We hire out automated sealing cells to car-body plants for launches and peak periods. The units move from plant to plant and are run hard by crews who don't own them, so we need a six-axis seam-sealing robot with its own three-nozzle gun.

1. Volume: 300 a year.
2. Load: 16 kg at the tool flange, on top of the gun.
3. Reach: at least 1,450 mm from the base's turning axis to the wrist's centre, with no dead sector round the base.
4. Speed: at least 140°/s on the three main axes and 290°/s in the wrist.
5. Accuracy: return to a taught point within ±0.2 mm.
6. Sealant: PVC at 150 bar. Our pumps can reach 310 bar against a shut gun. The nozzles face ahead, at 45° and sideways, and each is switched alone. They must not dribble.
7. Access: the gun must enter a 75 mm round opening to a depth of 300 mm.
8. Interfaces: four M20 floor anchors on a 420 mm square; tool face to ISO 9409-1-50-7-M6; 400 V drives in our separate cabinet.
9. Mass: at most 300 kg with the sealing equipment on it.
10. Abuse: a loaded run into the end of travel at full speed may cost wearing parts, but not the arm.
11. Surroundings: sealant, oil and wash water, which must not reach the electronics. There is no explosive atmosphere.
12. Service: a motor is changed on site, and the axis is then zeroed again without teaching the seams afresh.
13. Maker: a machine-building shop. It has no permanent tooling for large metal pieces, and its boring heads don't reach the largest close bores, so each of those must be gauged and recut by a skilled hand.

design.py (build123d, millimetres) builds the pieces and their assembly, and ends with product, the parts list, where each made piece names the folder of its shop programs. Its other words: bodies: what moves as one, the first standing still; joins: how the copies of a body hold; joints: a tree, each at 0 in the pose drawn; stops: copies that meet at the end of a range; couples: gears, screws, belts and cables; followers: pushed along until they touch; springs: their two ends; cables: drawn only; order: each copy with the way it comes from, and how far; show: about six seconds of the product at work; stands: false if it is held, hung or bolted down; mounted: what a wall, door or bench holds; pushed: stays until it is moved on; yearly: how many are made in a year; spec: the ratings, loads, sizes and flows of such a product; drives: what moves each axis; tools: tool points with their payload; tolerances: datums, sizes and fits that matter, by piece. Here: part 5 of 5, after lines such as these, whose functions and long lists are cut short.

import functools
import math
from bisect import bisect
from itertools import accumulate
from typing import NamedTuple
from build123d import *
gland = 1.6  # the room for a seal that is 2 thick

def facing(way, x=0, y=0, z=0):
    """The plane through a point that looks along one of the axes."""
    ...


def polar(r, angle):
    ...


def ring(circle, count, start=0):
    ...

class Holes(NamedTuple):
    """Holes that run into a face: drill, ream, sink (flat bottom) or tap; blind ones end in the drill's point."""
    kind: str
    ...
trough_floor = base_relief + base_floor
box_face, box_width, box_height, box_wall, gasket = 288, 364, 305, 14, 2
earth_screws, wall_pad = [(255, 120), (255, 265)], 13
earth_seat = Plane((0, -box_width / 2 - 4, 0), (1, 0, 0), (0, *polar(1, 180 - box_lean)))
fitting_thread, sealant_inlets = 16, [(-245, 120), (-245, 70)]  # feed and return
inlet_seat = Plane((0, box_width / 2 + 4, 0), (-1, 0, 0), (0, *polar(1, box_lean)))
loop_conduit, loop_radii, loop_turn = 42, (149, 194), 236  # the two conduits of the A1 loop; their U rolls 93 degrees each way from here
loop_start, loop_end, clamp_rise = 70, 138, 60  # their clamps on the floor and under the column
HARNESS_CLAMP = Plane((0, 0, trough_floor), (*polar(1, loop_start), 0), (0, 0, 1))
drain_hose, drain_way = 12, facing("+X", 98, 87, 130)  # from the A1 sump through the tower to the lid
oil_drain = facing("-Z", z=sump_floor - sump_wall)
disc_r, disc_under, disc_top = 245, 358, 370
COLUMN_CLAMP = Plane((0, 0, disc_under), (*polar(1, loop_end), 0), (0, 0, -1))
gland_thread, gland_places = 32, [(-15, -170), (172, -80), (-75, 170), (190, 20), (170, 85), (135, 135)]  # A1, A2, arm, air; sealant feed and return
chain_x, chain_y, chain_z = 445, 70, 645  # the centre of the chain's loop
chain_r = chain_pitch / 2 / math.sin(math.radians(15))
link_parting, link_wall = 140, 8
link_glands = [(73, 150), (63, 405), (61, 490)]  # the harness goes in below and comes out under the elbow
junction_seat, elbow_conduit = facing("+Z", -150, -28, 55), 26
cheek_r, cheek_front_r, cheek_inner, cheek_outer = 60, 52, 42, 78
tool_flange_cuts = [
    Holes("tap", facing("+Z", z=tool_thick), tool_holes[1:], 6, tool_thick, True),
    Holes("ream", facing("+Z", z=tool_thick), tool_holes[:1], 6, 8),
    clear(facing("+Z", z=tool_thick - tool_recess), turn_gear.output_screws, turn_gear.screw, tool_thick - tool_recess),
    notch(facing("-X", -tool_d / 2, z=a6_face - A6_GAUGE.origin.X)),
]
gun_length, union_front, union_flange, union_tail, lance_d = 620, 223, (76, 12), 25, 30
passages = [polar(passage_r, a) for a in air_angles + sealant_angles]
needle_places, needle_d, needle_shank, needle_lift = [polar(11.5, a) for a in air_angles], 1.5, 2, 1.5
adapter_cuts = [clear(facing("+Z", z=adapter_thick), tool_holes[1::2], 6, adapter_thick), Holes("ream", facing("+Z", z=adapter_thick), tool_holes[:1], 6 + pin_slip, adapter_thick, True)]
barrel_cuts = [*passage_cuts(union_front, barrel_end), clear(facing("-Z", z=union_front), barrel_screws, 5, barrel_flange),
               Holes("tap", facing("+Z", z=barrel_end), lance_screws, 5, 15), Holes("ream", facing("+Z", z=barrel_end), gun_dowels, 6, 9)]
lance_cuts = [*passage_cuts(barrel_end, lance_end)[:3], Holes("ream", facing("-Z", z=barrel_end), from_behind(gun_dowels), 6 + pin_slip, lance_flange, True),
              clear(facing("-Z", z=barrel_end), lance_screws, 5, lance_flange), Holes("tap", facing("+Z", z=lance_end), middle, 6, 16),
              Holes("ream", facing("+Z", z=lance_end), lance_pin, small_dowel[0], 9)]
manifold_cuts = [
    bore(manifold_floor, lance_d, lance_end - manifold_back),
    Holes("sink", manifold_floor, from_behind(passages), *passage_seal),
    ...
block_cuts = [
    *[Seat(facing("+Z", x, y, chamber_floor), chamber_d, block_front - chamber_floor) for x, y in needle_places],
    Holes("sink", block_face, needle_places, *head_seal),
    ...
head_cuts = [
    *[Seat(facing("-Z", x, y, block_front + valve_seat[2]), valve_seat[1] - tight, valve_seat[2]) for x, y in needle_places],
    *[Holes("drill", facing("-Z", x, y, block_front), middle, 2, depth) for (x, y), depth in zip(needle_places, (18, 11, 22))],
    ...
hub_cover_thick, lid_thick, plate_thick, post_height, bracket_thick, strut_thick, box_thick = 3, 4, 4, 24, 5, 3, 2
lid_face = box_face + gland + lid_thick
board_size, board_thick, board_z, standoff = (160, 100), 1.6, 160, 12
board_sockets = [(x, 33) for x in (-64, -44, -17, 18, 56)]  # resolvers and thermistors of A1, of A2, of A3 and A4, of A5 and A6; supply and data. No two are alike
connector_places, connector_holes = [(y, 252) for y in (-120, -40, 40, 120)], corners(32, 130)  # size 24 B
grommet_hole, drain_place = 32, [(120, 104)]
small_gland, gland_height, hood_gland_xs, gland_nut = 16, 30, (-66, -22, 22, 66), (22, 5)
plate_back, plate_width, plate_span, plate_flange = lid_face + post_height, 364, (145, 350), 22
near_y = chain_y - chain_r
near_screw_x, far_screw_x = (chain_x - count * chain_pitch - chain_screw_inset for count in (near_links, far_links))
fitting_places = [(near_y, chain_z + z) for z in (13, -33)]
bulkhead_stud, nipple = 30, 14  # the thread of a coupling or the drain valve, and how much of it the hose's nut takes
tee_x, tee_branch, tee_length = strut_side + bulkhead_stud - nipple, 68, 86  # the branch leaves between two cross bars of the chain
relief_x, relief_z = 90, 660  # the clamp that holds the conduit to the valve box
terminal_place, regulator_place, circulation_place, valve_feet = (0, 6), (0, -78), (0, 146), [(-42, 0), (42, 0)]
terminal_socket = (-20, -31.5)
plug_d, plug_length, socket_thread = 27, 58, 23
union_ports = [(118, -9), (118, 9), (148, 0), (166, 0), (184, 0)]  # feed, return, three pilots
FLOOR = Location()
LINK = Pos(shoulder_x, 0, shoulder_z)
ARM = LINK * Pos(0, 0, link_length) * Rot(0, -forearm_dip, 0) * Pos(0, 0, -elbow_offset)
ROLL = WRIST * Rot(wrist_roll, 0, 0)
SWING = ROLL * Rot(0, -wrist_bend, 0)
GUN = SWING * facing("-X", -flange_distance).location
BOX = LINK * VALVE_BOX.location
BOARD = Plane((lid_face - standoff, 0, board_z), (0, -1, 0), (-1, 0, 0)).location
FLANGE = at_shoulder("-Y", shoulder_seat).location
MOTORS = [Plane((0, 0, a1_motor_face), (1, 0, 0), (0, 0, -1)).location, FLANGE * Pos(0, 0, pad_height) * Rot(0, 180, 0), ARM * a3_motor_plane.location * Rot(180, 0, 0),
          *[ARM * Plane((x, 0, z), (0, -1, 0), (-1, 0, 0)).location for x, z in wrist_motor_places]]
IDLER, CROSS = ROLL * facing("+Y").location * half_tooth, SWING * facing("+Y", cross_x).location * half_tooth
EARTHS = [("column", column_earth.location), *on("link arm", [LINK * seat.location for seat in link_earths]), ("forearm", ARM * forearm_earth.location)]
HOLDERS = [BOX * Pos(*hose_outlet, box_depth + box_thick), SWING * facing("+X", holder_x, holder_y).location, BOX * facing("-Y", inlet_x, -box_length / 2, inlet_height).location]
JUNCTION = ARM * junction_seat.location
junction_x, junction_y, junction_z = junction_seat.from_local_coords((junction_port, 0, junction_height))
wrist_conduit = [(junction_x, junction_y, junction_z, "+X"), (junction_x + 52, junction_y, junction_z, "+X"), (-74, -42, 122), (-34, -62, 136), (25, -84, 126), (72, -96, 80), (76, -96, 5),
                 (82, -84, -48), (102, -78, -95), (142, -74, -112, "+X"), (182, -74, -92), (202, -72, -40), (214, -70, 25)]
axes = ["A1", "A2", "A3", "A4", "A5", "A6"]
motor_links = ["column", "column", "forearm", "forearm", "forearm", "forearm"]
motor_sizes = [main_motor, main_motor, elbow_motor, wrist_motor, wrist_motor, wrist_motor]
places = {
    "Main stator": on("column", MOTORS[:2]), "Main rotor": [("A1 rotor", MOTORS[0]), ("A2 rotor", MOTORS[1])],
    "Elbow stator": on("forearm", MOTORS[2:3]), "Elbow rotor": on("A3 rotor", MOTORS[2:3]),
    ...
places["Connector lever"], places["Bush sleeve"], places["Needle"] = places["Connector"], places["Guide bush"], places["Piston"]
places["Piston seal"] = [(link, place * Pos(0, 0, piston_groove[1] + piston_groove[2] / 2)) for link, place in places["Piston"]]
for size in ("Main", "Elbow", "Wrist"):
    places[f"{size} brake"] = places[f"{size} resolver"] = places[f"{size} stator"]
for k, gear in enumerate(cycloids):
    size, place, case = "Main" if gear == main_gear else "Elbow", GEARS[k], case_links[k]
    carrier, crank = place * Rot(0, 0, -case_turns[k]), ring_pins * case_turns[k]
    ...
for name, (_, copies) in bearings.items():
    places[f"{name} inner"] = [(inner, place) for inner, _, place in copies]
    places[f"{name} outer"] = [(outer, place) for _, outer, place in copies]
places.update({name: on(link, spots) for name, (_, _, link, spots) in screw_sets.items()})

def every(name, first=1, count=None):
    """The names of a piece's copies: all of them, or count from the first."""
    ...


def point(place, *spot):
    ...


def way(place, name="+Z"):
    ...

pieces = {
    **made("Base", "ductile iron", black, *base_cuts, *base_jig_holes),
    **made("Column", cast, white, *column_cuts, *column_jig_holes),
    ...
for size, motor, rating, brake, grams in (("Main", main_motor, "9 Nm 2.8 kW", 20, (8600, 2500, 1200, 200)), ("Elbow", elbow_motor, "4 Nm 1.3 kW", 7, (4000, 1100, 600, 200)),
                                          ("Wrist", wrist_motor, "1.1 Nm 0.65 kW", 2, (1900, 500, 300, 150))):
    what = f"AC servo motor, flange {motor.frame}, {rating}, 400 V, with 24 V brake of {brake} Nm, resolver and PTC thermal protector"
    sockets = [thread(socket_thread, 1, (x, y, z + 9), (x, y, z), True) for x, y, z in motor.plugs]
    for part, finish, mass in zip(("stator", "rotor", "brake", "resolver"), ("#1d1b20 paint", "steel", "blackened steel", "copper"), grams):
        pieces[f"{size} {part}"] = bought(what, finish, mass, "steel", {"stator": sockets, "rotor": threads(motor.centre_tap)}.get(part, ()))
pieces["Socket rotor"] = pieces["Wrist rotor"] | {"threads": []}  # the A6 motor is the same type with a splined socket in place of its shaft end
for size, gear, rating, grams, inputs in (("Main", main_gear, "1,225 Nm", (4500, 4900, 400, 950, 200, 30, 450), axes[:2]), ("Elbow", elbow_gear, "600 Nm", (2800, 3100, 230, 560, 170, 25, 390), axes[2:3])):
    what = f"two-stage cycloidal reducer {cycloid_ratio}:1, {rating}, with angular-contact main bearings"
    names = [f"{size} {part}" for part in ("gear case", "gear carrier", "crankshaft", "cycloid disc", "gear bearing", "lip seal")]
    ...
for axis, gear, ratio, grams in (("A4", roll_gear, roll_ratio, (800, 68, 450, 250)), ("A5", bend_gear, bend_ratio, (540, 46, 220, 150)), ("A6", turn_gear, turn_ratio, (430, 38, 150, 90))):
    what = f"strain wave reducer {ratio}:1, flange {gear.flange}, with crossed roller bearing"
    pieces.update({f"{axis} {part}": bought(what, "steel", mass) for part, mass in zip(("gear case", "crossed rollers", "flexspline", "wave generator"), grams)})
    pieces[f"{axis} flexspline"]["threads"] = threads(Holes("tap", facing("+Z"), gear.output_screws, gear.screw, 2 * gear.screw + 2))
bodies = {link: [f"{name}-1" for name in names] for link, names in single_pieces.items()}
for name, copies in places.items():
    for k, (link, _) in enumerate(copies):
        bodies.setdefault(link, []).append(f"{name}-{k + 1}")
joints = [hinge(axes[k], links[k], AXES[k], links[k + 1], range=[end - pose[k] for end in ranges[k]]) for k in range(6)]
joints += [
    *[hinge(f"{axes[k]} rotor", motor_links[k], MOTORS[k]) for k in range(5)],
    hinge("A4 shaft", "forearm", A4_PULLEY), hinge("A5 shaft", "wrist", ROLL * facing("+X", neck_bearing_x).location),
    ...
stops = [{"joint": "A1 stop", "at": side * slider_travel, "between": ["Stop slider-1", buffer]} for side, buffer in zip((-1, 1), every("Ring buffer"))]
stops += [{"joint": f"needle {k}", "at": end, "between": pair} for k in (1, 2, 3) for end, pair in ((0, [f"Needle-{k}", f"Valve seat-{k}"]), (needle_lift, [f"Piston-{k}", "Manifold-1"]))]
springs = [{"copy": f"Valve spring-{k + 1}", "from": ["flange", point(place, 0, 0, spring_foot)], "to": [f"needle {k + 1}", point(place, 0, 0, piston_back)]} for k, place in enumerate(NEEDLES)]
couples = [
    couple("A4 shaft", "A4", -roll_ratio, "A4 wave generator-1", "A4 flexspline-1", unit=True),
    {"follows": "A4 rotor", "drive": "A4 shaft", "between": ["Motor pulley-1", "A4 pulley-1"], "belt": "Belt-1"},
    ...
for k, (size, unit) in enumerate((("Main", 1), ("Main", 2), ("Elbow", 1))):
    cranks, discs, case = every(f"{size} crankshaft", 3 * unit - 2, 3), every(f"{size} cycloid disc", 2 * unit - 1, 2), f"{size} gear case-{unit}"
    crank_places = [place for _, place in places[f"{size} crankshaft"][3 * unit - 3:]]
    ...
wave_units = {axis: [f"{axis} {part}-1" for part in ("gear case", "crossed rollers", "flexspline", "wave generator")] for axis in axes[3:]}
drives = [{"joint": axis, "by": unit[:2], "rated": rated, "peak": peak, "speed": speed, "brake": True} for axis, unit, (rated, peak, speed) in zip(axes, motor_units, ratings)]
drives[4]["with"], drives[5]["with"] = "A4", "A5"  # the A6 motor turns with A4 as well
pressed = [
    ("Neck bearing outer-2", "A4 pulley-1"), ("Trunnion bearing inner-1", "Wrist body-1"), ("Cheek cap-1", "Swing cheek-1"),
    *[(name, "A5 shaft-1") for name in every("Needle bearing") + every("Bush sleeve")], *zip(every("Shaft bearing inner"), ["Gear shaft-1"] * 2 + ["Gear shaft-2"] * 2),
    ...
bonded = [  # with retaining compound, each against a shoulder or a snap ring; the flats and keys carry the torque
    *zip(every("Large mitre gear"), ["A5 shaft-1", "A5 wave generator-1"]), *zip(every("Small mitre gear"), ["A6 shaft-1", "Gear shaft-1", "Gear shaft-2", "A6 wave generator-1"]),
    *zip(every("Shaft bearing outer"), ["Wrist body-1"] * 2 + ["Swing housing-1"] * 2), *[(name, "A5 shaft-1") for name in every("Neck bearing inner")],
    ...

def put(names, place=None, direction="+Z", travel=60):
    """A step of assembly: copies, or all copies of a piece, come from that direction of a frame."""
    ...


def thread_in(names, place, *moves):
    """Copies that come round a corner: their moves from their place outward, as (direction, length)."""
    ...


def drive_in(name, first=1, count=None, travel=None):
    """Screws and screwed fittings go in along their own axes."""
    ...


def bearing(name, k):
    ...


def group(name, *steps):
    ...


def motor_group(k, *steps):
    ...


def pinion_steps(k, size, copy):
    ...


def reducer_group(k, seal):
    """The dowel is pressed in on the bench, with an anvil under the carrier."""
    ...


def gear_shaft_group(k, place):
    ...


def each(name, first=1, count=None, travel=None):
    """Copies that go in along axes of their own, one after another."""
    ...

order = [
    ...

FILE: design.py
    put("@column", FLOOR, "+Z", 120), drive_in("Main washer", 1, 8), drive_in("A1 output screw"), drive_in("Gauge cartridge", 1, 1), drive_in("Bonding screw", 1, 1),
    motor_group(0, *pinion_steps(0, "Main", 1)), put("@A1 motor", FLOOR, "+Z", 450), drive_in("Main motor screw", 1, 4), drive_in("Oil plug", 7, 1),
    reducer_group(1, "Main O-ring-2"), put("@A2 reducer", FLOOR, "+Y", 300), drive_in("A2 case screw"),
    group("shoulder flange", put("Shoulder flange"), put("A2 shaft seal", FLANGE, "-Z", 30), put("Flange O-ring", FLANGE, "-Z", 20), put("Warning plate-1", FLANGE, "+Z", 20)),
    put("@shoulder flange", FLOOR, "-Y", 250), drive_in("Shoulder flange screw"), drive_in("Oil plug", 1, 2), put("Shoulder seal", FLOOR, "-Y", 40),
    motor_group(1, *pinion_steps(1, "Main", 2)), put("@A2 motor", FLOOR, "-Y", 280), drive_in("Main motor screw", 5, 4), drive_in("Oil plug", 3, 1),
    group("link arm", put("Link arm"), drive_in("Stop block"), drive_in("Stop screw"), *each("Main buffer"), *each("Buffer"), drive_in("Long cartridge", 1, 2, 70), drive_in("Bonding screw", 2, 2),
          drive_in("Conduit gland", 7, 3), put("Carrier O-ring", FLOOR, "-Y", 20)),
    put("@link arm", FLOOR, "+Y", 220), drive_in("Main washer", 9, 8, 150), drive_in("A2 output screw", travel=150),
    gear_shaft_group(1, IDLER), gear_shaft_group(2, CROSS),
    group("A6 shaft", put("A6 shaft"), put("Small snap ring", ARM, "-X", 40)),
    group("inner shafts", put("A5 shaft"), *[put([f"Guide bush-{k}", f"Bush sleeve-{k}"], ARM, "+X", 660) for k in (1, 2, 3)],
          put("@A6 shaft", ARM, "-X", 900), put("Stop washer", ARM, "-X", 40), put("Needle bearing", ARM, "-X", 40),
          put("Snap ring-2", ARM, "-X", 50), put(bearing("Neck bearing", 1), ARM, "-X", 40), put("Snap ring-1", ARM, "-X", 40)),
    group("roll hub", put("Roll hub"), put("Tube seal", ARM, "+X", 30), put(bearing("Neck bearing", 3), ARM, "-X", 20)),
    group("A4 reducer", put("Wrist housing"), put("A4 shaft seal", ARM, "-X"), put("A4 O-ring", ARM, "-X", 30), *each("Small oil plug"), put(wave_units["A4"], ARM, "-X"),
          drive_in("A4 case screw"), put("Generator seal", ARM, "-X", 30), put("@roll hub", ARM, "-X"), drive_in("A4 output screw"), put("A4 shaft", ARM, "+X")),
    group("A5 reducer", put(wave_units["A5"]), put("Large mitre gear-2", ROLL, "+Y", 30)),
    group("A6 reducer", put(wave_units["A6"]), put("Small mitre gear-4", SWING, "+X", 30)),
    group("fork", put("Swing housing"), put("Trunnion seal", SWING, "+Y", 40), drive_in("Oil plug", 6, 1),
          put("@gear shaft 2", SWING, "+Y", 80), put("Small mitre gear-3", SWING, "-Y", 80), put("@A6 reducer", SWING, "-X"), drive_in("A6 case screw"),
          put("Tool flange", GUN), drive_in("A6 output screw"), put("Dowel-3", SWING, "-Y", 20)),
    group("wrist", put("Wrist body"), put("Trunnion sleeve", ROLL, "+Y", 20), *each("Bend buffer", travel=15), drive_in("Oil plug", 5, 1), put("@inner shafts", ROLL, "+X", 130),
          *[thread_in([part], ROLL, ("-X", off), ("-Y", 80)) for part, off in (("Large mitre gear-1", 25), ("Thrust washer-1", 14), ("Small mitre gear-1", 12), ("Small mitre gear-2", 12))],
          put("@gear shaft 1", ROLL, "+Y"), put("@A4 reducer", ROLL, "+X", 800),
          *[thread_in(every("Wrist body screw", first, 3), ROLL, ("-X", 27), (side, 60)) for first, side in ((1, "+Y"), (4, "-Y"))]),
    motor_group(2, *pinion_steps(2, "Elbow", 1)), reducer_group(2, "Elbow O-ring-1"),
    *[motor_group(2 + k, put(f"Wrist key-{k}", MOTORS[2 + k], "+X", 10), put(f"Motor pulley-{k}", MOTORS[2 + k], "+Z", 40),
                  drive_in("Pulley washer", k, 1), drive_in("Pulley screw", k, 1)) for k in (1, 2)],
    motor_group(5),
    group("A4 pulley", put("A4 pulley"), put(bearing("Neck bearing", 2), ARM, "+X", 20)),
    group("forearm", put("Forearm"), put("@wrist", ARM, "-X", 720), put([f"Wrist screw-{k}" for k in (1, 2, 4, 5, 6, 7, 9, 10)], ARM, "-X", 240),
          *[thread_in([f"Wrist screw-{k}"], ARM, ("-X", 55), (side, 60)) for k, side in ((3, "-Z"), (8, "+Z"))],  # these two stand behind the knuckle
          put("@A5 reducer", ROLL, "-Y"), drive_in("A5 case screw"), put("@fork", ROLL, "+Y", 130), put(bearing("Trunnion bearing", 1), ROLL, "+Y", 40),
          put("Spur gear-1", ROLL, "+Y", 30), put("Spur gear-2", ROLL, "+Y", 30),
          *[thread_in([f"E-clip-{k}"], place, ("-X", 14), ("+Z", 20)) for k, place in ((1, IDLER), (2, CROSS))], put("Gear cover", ROLL, "+Y", 20), drive_in("Gear cover screw"),
          put("Swing cheek", ROLL, "-Y", 40), drive_in("Cheek screw"), drive_in("A5 output screw"), put("Cheek cap", ROLL, "-Y", 20), put(bearing("Tube bearing", 1), ARM, "+X", 100),
          drive_in("Tube key", 1, 1, 10), put("@A4 pulley", ARM, "+X", 100), drive_in("Pulley set screw", 1, 1), put("Belt-1", ARM, "+X", 80),
          drive_in("Tube key", 2, 1, 10), put("A5 pulley", ARM, "+X"), drive_in("Pulley set screw", 2, 1), put("Belt-2", ARM, "+X"), put(every("Dowel", 1, 2), ARM, "+X", 20),
          put("Motor carrier", ARM, "+X", 100), drive_in("Carrier screw"), *[put(f"@{axis} motor", ARM, "+X") for axis in axes[3:]], drive_in("Wrist motor screw", travel=220),
          drive_in("Motor washer", travel=220), drive_in("Belt motor screw", travel=220), drive_in("Window plug"),
          put("Oil baffle", ARM, "+Y", 80), put("A3 shaft seal", ARM, "+Y", 80), put("@A3 reducer", ARM, "+Y"), drive_in("A3 case screw"), put("Warning plate-2", ARM, "-Y", 20), put("@A3 motor", ARM, "-Y", 140), drive_in("Elbow motor screw"),
          drive_in("Oil plug", 4, 1), put("Inspection plug", ARM, "-Y", 20), drive_in("Load screw"), put("Oval plug", ARM, "-Y", 20), drive_in("Bonding screw", 4, 1),
          *each("Gauge holder"), drive_in("Holder screw", 1, 2), drive_in("Holder screw", 3, 2), drive_in("Gauge cartridge", 2, 1), *each("Long cartridge", 3, 2, 45),
          drive_in("Conduit clamp"), put("Harness junction", JUNCTION, "+Z", 30)),
    put("@forearm", FLOOR, "-Y", 120), drive_in("Elbow washer", travel=120), drive_in("A3 output screw", travel=120),
    put(["Lower hub cover-1", "Upper hub cover-1"], FLOOR, "+Y", 20), drive_in("Hub cover screw"),
    group("hood", put("Board hood"), drive_in("Hood gland"), put("Gland nut", places["Gland nut"][0][1], "-Z", 15)),
    group("lid", put("Box lid"), put("Standoff", FLOOR, "+X", 20), put("Lid grommet", FLOOR, "+X", 20), drive_in("Drain valve"), drive_in("Bulkhead nut", 3, 1),
          put("Resolver board", BOARD, "+Z", 20), drive_in("Board screw"),
          put("Hood gasket", BOARD, "+Z", 20), put("@hood", BOARD, "+Z", 30), drive_in("Hood screw", travel=60)),
    group("connectors", put("Connector plate"), put("Shell gasket", FLOOR, "-X", 30), put("Back shell", FLOOR, "-X", 30),
          *[put([f"Connector-{k}", f"Connector lever-{k}"], FLOOR, "+X", 20) for k in range(1, 5)], drive_in("Connector screw")),
    put("Lid gasket", FLOOR, "+X", 20), put("@lid", FLOOR, "+X", 70), drive_in("Lid screw"), drive_in("Post"), put("@connectors", FLOOR, "+X", 40), drive_in("Plate screw"),
    drive_in("Earth screw"), drive_in("Conduit gland", 1, 6),
    group("strut", put("Strut foot"), put("Strut", FLOOR, "+Z", 20)), put("@strut", FLOOR, "+Z", 30), put("Chain bracket", FLOOR, "+Z", 30), drive_in("Strut screw"), drive_in("Bracket screw"),
    put("Relief clamp", FLOOR, "+Y", 20),
    group("fittings", put("Fitting plate"), drive_in("Coupling"), drive_in("Bulkhead nut", 1, 2), drive_in("Tee")), put("@fittings", FLOOR, "+Z", 300), drive_in("Fitting plate screw"),
    thread_in(every("Strut nut"), FLOOR, ("-X", 14), ("-Y", 40)),
    put("Drag chain", FLOOR, "+X", 200), drive_in("Chain screw", 1, 2), drive_in("Chain screw", 3, 2),
    group("tray", put("Valve box tray"), put("Clinch nut", BOX, "-Z", 10)), put("@tray", BOX, "+Z", 20), drive_in("Valve box screw"), drive_in("Hose holder", 3, 1), put("Lock nut-3", HOLDERS[2], "-Z", 20),
    put(["Valve terminal-1", "Regulator-1", "Circulation valve-1"], BOX, "+Z", 120), drive_in("Valve screw", travel=110),
    group("box cover", put("Valve box cover"), drive_in("Hose holder", 1, 1), put("Lock nut-1", HOLDERS[0], "-Z", 20)), put("@box cover", BOX, "+Z", 120), drive_in("Box cover screw"),
    put("Dowel-4", GUN, "+Z", 20), put("Gun adapter", GUN, "+Z", 20), drive_in("Adapter screw"), put(["Union stator-1", "Union rotor-1"], GUN, "+Z", 50), *each("Gun set screw", travel=12),
    group("hose bracket", put("Hose bracket"), drive_in("Hose holder", 2, 1), put("Lock nut-2", HOLDERS[1], "-Z", 20)), put("@hose bracket", SWING, "+Y", 30), drive_in("Hose bracket screw"), drive_in("Union screw"),
    *[group(name, put(name.capitalize()), put(every("Passage seal", first, 5), GUN, "-Z", 15)) for name, first in (("gun barrel", 1), ("lance", 6), ("manifold", 11))],
    drive_in("Dowel", 5, 2), put("@gun barrel", GUN, "+Z", 20), drive_in("Barrel screw"), drive_in("Dowel", 7, 2), put("@lance", GUN, "+Z", 20), drive_in("Lance screw"),
    drive_in("Gun pin", 1, 1), put("@manifold", GUN, "+Z", 20), drive_in("Manifold screw"), drive_in("Gun pin", 2, 2), drive_in("Tail seal"), drive_in("Port seal"),
    *[group(f"piston {k}", put(f"Piston-{k}"), put(f"Needle-{k}", GUN, "+Z", 10), put(f"Piston seal-{k}", GUN, "-Z", 35)) for k in (1, 2, 3)],
    group("valve block", put("Valve block"), drive_in("Needle packing"), drive_in("Gun pin", 4, 2), put("Head seal", GUN, "+Z", 10), put("Needle seal", GUN, "-Z", 50),
          *[put(f"@piston {k}", GUN, "-Z", 60) for k in (1, 2, 3)], put("Valve spring", GUN, "-Z", 30), put("Spring washer", GUN, "-Z", 10)),
    group("nozzle head", put("Nozzle head"), put("Valve seat", GUN, "-Z", 10)),
    put("@valve block", GUN, "+Z", 20), put("@nozzle head", GUN, "+Z", 20), drive_in("Head screw"), *each("Nozzle"), put("Cable tie", FLOOR, "-Y", 20),
]


def cable(d, finish, *runs):
    """Through runs of (body, frame, points); a point may end in the direction that the cable takes there."""
    spots = [(link, Vector(*point(frame, *p[:3])), Vector(*way(frame, p[3])) if p[3:] else None) for link, frame, points in runs for p in points]
    steps = [(b[1] - a[1]).normalized() for a, b in zip(spots, spots[1:])]
    return {"d": d, "finish": finish, "through": [[link, list(spot), list(heading or (before + after).normalized())]
                                                  for (link, spot, heading), before, after in zip(spots, steps[:1] + steps, steps + steps[-1:])]}


def shifted(points, dx=0, dy=0, dz=0):
    return [(x + dx, y + dy, z + dz, *heading) for x, y, z, *heading in points]


def from_connector(k, dy=0, dz=0):
    y, z = connector_places[k]
    return "base", FLOOR, shifted([(plate_back + plate_thick + 12, y, z, "-X"), (box_face - 6, y, z, "-X"), (225, 0.95 * y, z - 50, "-Z")], 0, dy, dz)


def past_hood(k, dy=0):
    body, frame, points = from_connector(k, dy)
    return body, frame, [*points, (218 + dy, 40, 140 + 16 * k, "+Y")]


def in_hood(k):
    """From a socket of the board, over its parts, and down through a gland."""
    (x, y), out = board_sockets[k + (k == 3)], hood_gland_xs[k]
    rise = lid_thick - standoff + gland + gland_height
    return [(x, y, board_thick, "+Z"), (x, y - rise, rise + 3, "-Y"), (out, -board_size[1] / 2 + 5, rise, "-Y"), (out, -board_size[1] / 2 - 32, rise, "-Y")]


def from_board(k):
    return "base", BOARD, [*in_hood(k), (hood_gland_xs[k] - 32, -board_z + 48, 30 + 9 * k, "-X")]


# The lines that cross A1: size, conduit, and place in it, across and up
lanes = {"A1 power": (13, 1, 2, -10), "A2 power": (13, 1, 5, 9), "arm power": (14, 1, -10, -1), "pilot air": (8, 1, -7, 11), "return": (10, 1, 12, -2), "earth": (4, 1, 0, 0),
         "A1 signal": (8, 0, -1, 13), "A2 signal": (8, 0, 13, -1), "arm signal": (10, 0, -10, 6), "air": (10, 0, 7, 7), "valves": (7, 0, -13, -3), "feed": (18, 0, 0, -7)}


def in_loop(r, up=0):
    """Through the clamp on the floor, round the U that rolls round the tower as A1 turns, and through the clamp under the column."""
    low, high = trough_floor + loop_conduit / 2 + 1, disc_under - clamp_rise
    bend, clamped = (high - low) / 2, [(r, y, clamp_rise + up, "+Y") for y in (-12, 12)]
    lower = [(*polar(r, a), max(low, trough_floor + clamp_rise - 0.6 * (a - loop_start)) + up) for a in range(loop_start + 26, loop_turn - 10, 24)]
    turn = [(*polar(r, loop_turn + math.degrees(x / r)), low + bend + z) for x, z in (polar(bend - up, a) for a in range(-90, 91, 30))]
    upper = [(*polar(r, a), high - up) for a in range(loop_turn - 24, loop_end + 15, -24)]
    return [("base", HARNESS_CLAMP.location, clamped), ("base", FLOOR, lower + turn[:4]), ("column", FLOOR, turn[4:] + upper), ("column", COLUMN_CLAMP.location, clamped)]


def across_a1(line, finish, source, outlet, shift, *runs):
    """From the connector box through a conduit of the loop, tied under the column's disc, and up through a gland."""
    d, conduit, across, up = lanes[line]
    (x, y), r = gland_places[outlet], loop_radii[conduit] + across
    end = round(math.degrees(math.atan2(y, x)))
    tied = [(*polar(r, a), disc_under - (30 if end < -45 else clamp_rise + up)) for a in range(loop_end - 30, end + 15, -24)]
    entry = [(228, 112, trough_floor + clamp_rise + up)] * (source[1] != inlet_seat.location) + [(*polar(r + 12, 48), trough_floor + clamp_rise + up)]
    return cable(d, finish, source, ("base", FLOOR, entry), *in_loop(r, up), ("column", FLOOR, tied + shifted([(x, y, disc_under, "+Z"), (x, y, disc_top + 50, "+Z")], *shift)), *runs)


def to_screw(k):
    """Under the head of a bonding screw."""
    return *EARTHS[k], [(0, 0, 30, "-Z"), (0, 0, 6, "-Z")]


def from_screw(k):
    return *EARTHS[k], [(0, 0, 6, "+Z"), (0, 0, 30, "+Z")]


def to_plug(k, plug):
    x, y, z = motor_sizes[k].plugs[plug]
    return motor_links[k], MOTORS[k], [(x, y, z + plug_length + 4, "-Z"), (x, y, z + 10, "-Z")]


def in_chain(z, dr=0, start=0):
    bend = [(chain_x + x, chain_y + y, z) for x, y in (polar(chain_r - 3 + dr, a) for a in range(-60, 61, 30))]
    return "column", FLOOR, [(near_screw_x, near_y - dr, z, "+X"), (chain_x, near_y - dr, z, "+X"), *bend, (chain_x, chain_y + chain_r + dr, z, "-X"),
                             (far_screw_x, chain_y + chain_r + dr, z, "-X"), (process_start[0], process_start[1] + dr / 2, (z + 7 * relief_z) / 8, "-X")][start:]


def up_link_arm(outlet, dy):
    """In at the lowest gland, up the hollow link, and out."""
    (x0, z0), (x1, z1), y = link_glands[0], link_glands[outlet], link_parting + dy
    return "link arm", LINK, [(x0 + 50, y, z0, "-X"), (x0 - 16, y, z0, "-X"), (-10, y, z0 + 66, "+Z"), (-10, y, z1 - 56, "+Z"), (x1 - 16, y, z1, "+X"), (x1 + 50, y, z1, "+X")]


# All gears run in oil; the wrist's covers and the roll hub are bedded in flange sealant. The robot works behind a fence.
# Supply, from the controller's cabinet, where the stop circuit takes the drives' power away and so closes all brakes:
#   connector 1: 400 V three-phase from the A1 and A2 drives, 16 A peak each, their brakes at 24 V 1 A, and earth
#   connector 2: 400 V from the A3 to A6 drives, 8 A and 3 x 4 A peak, their brakes at 24 V 0.6 A (20 contacts), and earth
#   connector 3: 24 V 0.3 A for the resolver board, and its RS-422 link; the board excites and reads all six resolvers, and reads the six thermistors
#   connector 4: 24 V 0.5 A for the four solenoids of the valve terminal, air at 6 bar, and the regulator's pilot air
# Each motor has one plug for phases, brake and earth, and one for its resolver and thermistor. Bonding leads cross A1, A2 and A3
# Sealant comes and returns at the two inlets on the base. The circulation valve shuts the return while a needle is open, so that the regulator sets the nozzle's pressure.
# The two couplings on the strut are teed to feed and return, for flushing.
sheath, lead, blue, grey, earth = "#1c1c1e rubber", "#d9dad6 plastic", "#2f62c9 plastic", "#a9abad rubber", "#b8c232 plastic"
process_start = (relief_x + 30, chain_y + chain_r, relief_z)
a2_route = [(168, -92, 462), (112, -118, 478), (54, -172, 452), (0, -216, 432), (-110, -200, 430), (-190, -160, 412), (-270, -130, 440), (-345, -115, 540)]
arm_route = [(-50, 162, 505), (70, 150, 545), (160, 135, 625), (110, 135, 718), (-20, 140, 752)]  # 715 long; A2 takes 675 of it
elbow_loops = [  # on the link arm and on the forearm; what A3 takes stands as a loop behind the wrist motors
    ([(-100, 132, 1088), (-55, 115, 1120)], [(181, 92, -207), (200, 78, -153), (205, 74, -60), (215, 74, 50), (262, 74, 104), (318, 74, 70), (322, 72, 0), (288, 56, -42), (262, 0, -45, "-Y"), (246, -52, -45), (202, -72, -40)]),
    ([(-108, 135, 1170)], [(145, 100, -165), (180, 62, -100), (186, 58, 20), (230, 58, 108), (305, 58, 116), (345, 58, 78), (305, 48, 45), (262, 0, 45, "-Y"), (246, -52, 45), (214, -70, 25)])]
a3_route = [(junction_x, junction_y, junction_z, "-Y"), (junction_x, junction_y - 24, junction_z, "-Y"), (-166, -104, 62), (-160, -118, 0), (-135, -122, -62), (-80, -120, -88), (-42, -118, -62)]
process_lines = [("air", blue, -11, (0, -6)), ("pilot air", blue, 2, (-5, 4)), ("valves", sheath, 13, (5, 4))]  # with colour, side in the chain, place in the gland
sleeve_route = [(208, 2, 462), (206, -42, 496), (176, near_y + 12, 516)]
to_valve_box = [("column", FLOOR, [(relief_x, *process_start[1:], "-X"), (-20, 232, 720), (-150, 250, 700)]), ("link arm", FLOOR, [(-300, 250, 615)]), ("link arm", HOLDERS[2], [(0, 0, 70, "-Z"), (0, 0, -10, "-Z")])]
to_terminal = [*to_valve_box, ("link arm", BOX, [(-50, -110, 70), (-42, -52, 94)]), ("link arm", BOX * Pos(*terminal_place, box_thick), [(*terminal_socket, 58, "-Z")])]
earth_stud = (*earth_screws[0], -wall_pad - 10)
gun_hose = [(-615, 205, 1055), (-755, 410, 1055), (-885, 660, 1080), (-950, 745, 1145), (-970, 740, 1230), (-950, 655, 1310), (-865, 395, 1350), (-780, 225, 1320),
            (-785, 85, 1380)]  # 1,850 long, with its reserve behind the forearm
sealant_risers = [[(185, 70, 530), (212, 15, 630)], [(165, 110, 520), (205, 30, 600)]]
cables = [
    *[cable(loop_conduit, sheath, *in_loop(r)) for r in loop_radii],
    *[across_a1(line, sheath, source, 0, (dx, 0), ("column", FLOOR, shifted([(5, -150, 485), (60, -70, 535)], dx)), to_plug(0, k))
      for k, (line, source, dx) in enumerate((("A1 power", past_hood(0, -6), -5), ("A1 signal", from_board(0), 7)))],
    *[across_a1(line, sheath, source, 1, (0, dz), ("column", FLOOR, shifted(a2_route, dz=dz)), to_plug(1, k))
      for k, (line, source, dz) in enumerate((("A2 power", past_hood(0, 7), -5), ("A2 signal", from_board(1), 7)))],
    *[across_a1(line, sheath, source, 2, (0, dy), ("column", FLOOR, shifted(arm_route, dy=dy)), up_link_arm(k + 1, dy), ("link arm", FLOOR, elbow_loops[k][0]), ("forearm", ARM, elbow_loops[k][1]))
      for k, (line, source, dy) in enumerate((("arm power", past_hood(1), -5), ("arm signal", from_board(2), 7)))],
    cable(7, sheath, ("base", BOARD, [(*board_sockets[3], board_thick, "+Z"), (board_sockets[3][0], 8, 28, "-Y"), *in_hood(2)[2:]])),
    cable(drain_hose, sheath, ("base", oil_drain.location, [(0, 0, 10, "+Z"), (0, 0, 140, "+Z")]), ("base", drain_way.location, [(0, 0, -45, "+Z"), (0, 0, 20, "+Z")]),
          ("base", facing("+X", lid_face).location, [(*drain_place[0], -60, "+Z"), (*drain_place[0], -bulkhead_stud, "+Z")])),
    cable(9, sheath, ("base", BOARD, [*in_hood(3), (60, -board_z + 48, 42, "+Z"), (30, -70, 56, "+Y")]), ("base", FLOOR, [(230, -10, 130), (230, 20, 215, "+Z")]),
          ("base", FLOOR, [(x, *connector_places[2], "+X") for x in (box_face - 6, plate_back + plate_thick + 12)])),
    *[cable(4, earth, from_connector(k, 0, 10), ("base", earth_seat.location, shifted([(*earth_stud, "-Y")], dy=45, dz=-6) + [(*earth_stud, "-Y")])) for k in (0, 1)],
    across_a1("earth", earth, ("base", earth_seat.location, [(*earth_stud, "-Z"), *shifted([earth_stud], -22, -20, -50)]), 5, (-8, 0), ("column", FLOOR, [(50, 160, 445)]), to_screw(0)),
    cable(4, earth, from_screw(0), ("column", FLOOR, shifted(arm_route, dy=16)), to_screw(1)),
    cable(4, earth, from_screw(2), ("link arm", LINK, [(140, 135, 480), (195, 120, 445)]), ("forearm", ARM, [(180, 95, -205), (160, 88, -130)]), to_screw(3)),
    *[across_a1(line, finish, ("base", inlet_seat.location, [(*inlet, -wall_pad - 20, "+X")]), 4 + k, (3 * k, 0), ("column", FLOOR, sealant_risers[k]),
                (*tee, [(50, 0, tee_branch, "-X"), (tee_length - tee_branch, 0, tee_branch, "-X")]))
      for k, (line, finish, inlet, tee) in enumerate(zip(("feed", "return"), (blue, grey), sealant_inlets, places["Tee"]))],
    *[cable(d, sheath, ("forearm", ARM, shifted(a3_route, dx)), to_plug(2, k)) for k, (d, dx) in enumerate(((10, -4), (7, 5)))],
    cable(elbow_conduit, sheath, ("forearm", ARM, wrist_conduit)),
    *[cable(8, lead, ("forearm", ARM, [wrist_conduit[branch]]), to_plug(k, plug)) for k, branch in ((3, -3), (4, -1), (5, -2)) for plug in (0, 1)],
    *[cable(d, finish, ("column", FLOOR, [(tee_x + tee_length, y, z, "+X")]), in_chain(z, start=1)) for d, finish, (y, z) in zip((18, 10), (blue, grey), fitting_places)],
    *[across_a1(line, finish, from_connector(3, 0, 9 * k - 9), 3, side, ("column", FLOOR, [*shifted(sleeve_route, *side), (142, near_y - dr, 572, "+Z")]),
                in_chain(592, dr), *to_terminal * (finish == sheath))
      for k, (line, finish, dr, side) in enumerate(process_lines)],
    cable(30, sheath, ("column", FLOOR, [(*gland_places[3], disc_top + 46, "+Z"), *sleeve_route])),
    cable(36, sheath, ("column", FLOOR, [(*process_start, "-X")]), *to_valve_box),
    *[cable(d, finish, ("link arm", BOX, route)) for d, finish, route in (
        (18, blue, [(-38, -180, 40, "+Y"), (-8, -103, 25, "+Y")]), (8, blue, [(-30, -180, 56, "+Y"), (-16, -110, 56, "+Y")]),
        (10, blue, [(-48, -180, 52, "+Y"), (-55, -100, 30), (-28, -38, 18, "+Y")]),
        (10, blue, [(25, -78, 25, "+X"), (58, -40, 25, "+Y"), (48, 50, 35), (8, 75, 100, "+Z")]),
        (10, grey, [(-8, 75, 100, "-Z"), (-8, 85, 45), (0, 128, 20, "+Y")]), (10, grey, [(-18, 146, 20, "-X"), (-58, 95, 30, "-Y"), (-58, -40, 45, "-Y"), (-36, -180, 48, "-Y")]),
        (6, blue, [(28, 50, 18, "+Y"), (40, 100, 40), (20, 146, 55, "-X")]), *[(8, blue, [(x, 50, 18, "+Y"), (x, 72, 55, "+Z"), (x / 2, 68, 100, "+Z")]) for x in (-18, 0, 18)])],
    cable(40, sheath, ("link arm", HOLDERS[0], [(0, 0, -10, "+Z"), (0, 0, 50, "+Z")]), ("forearm", FLOOR, gun_hose),
          ("fork", HOLDERS[1], [(0, 0, 50, "-Z"), (0, 0, 0, "-Z")])),
    *[cable(d, finish, ("fork", HOLDERS[1], [(*spot, 5, "-Z"), (*spot, -30, "-Z")]), ("fork", GUN, [(165, y + spot[1], z - 110), (cheek_outer + 12, y, z, "-X")]))
      for (z, y), spot, d, finish in zip(union_ports, ring(24, 5, 144), (10, 10, 8, 8, 8), (blue, sheath, blue, blue, blue))],
]

# The gun's dowel holes are reamed in one set-up for each face, and gauged
pin_position = 0.02
dowelled = {"Tool flange": tool_flange_cuts, "Gun adapter": adapter_cuts, "Gun barrel": barrel_cuts, "Lance": lance_cuts, "Manifold": manifold_cuts, "Valve block": block_cuts, "Nozzle head": head_cuts}
tolerances = {name: {"features": [{"at": list(f.face.from_local_coords((x, y, -f.depth / 2))), "d": f.d, "size": "H7", "position": pin_position}
                                  for f in cuts if isinstance(f, Holes) and f.kind == "ream" for x, y in f.points]} for name, cuts in dowelled.items()}

product = {
    "name": "Six-axis seam-sealing robot, 16 kg",
    "yearly": 300,
    "pieces": pieces,
    "bodies": bodies,
    "joins": [[a, b, "press"] for a, b in pressed] + [[a, b, "glue"] for a, b in bonded] + [[name, "A5 shaft-1", "snap"] for name in every("Snap ring")]
             + [["Small snap ring-1", "A6 shaft-1", "snap"], ["Strut-1", "Strut foot-1", "weld"]],  # MAG fillet welds
    "joints": joints,
    "couples": couples,
    "stops": stops,
    "springs": springs,
    "followers": [{"joint": "A1 stop", "between": ["Stop slider-1", "Column-1"], "pushed": True}],
    "drives": drives,
    "tools": [{"on": "Tool flange-1", "at": point(GUN), "payload_kg": 16}],
    "cables": cables,
    "order": order,
    "tolerances": tolerances,
    "show": [
        {"move": {"A1": 35, "A2": -15, "A3": -20, "A4": -60, "A5": 10}, "seconds": 1.3},
        {"move": {"A1": 25, "A2": 25, "A3": -25, "A5": 35, "A6": 90, "needle 3": needle_lift}, "seconds": 1.2},
        {"move": {"A1": -35, "A2": 30, "A3": -20, "A4": -20, "A5": 45, "A6": -90}, "seconds": 1.8, "steady": True},
        {"move": {"A1": -25, "A2": -10, "A3": -10, "A4": 40, "A5": -60, "A6": 270, "needle 3": 0}, "seconds": 1.3},
        {"move": {axis: 0 for axis in axes}, "seconds": 1.2},
    ],
    "stands": False,
    "mounted": ["Base-1"],
    "spec": {"grams": 262000, "volts": 400,
             "flows": [{"of": "PVC sealant", "bar": 150, "in": point(GUN, *passages[3], union_front + 5), "out": point(GUN, *needle_places[2], gun_length - 1),
                        "open": {"needle 3": needle_lift}, "shut": {"needle 3": 0}, "bore": 1}]},
}
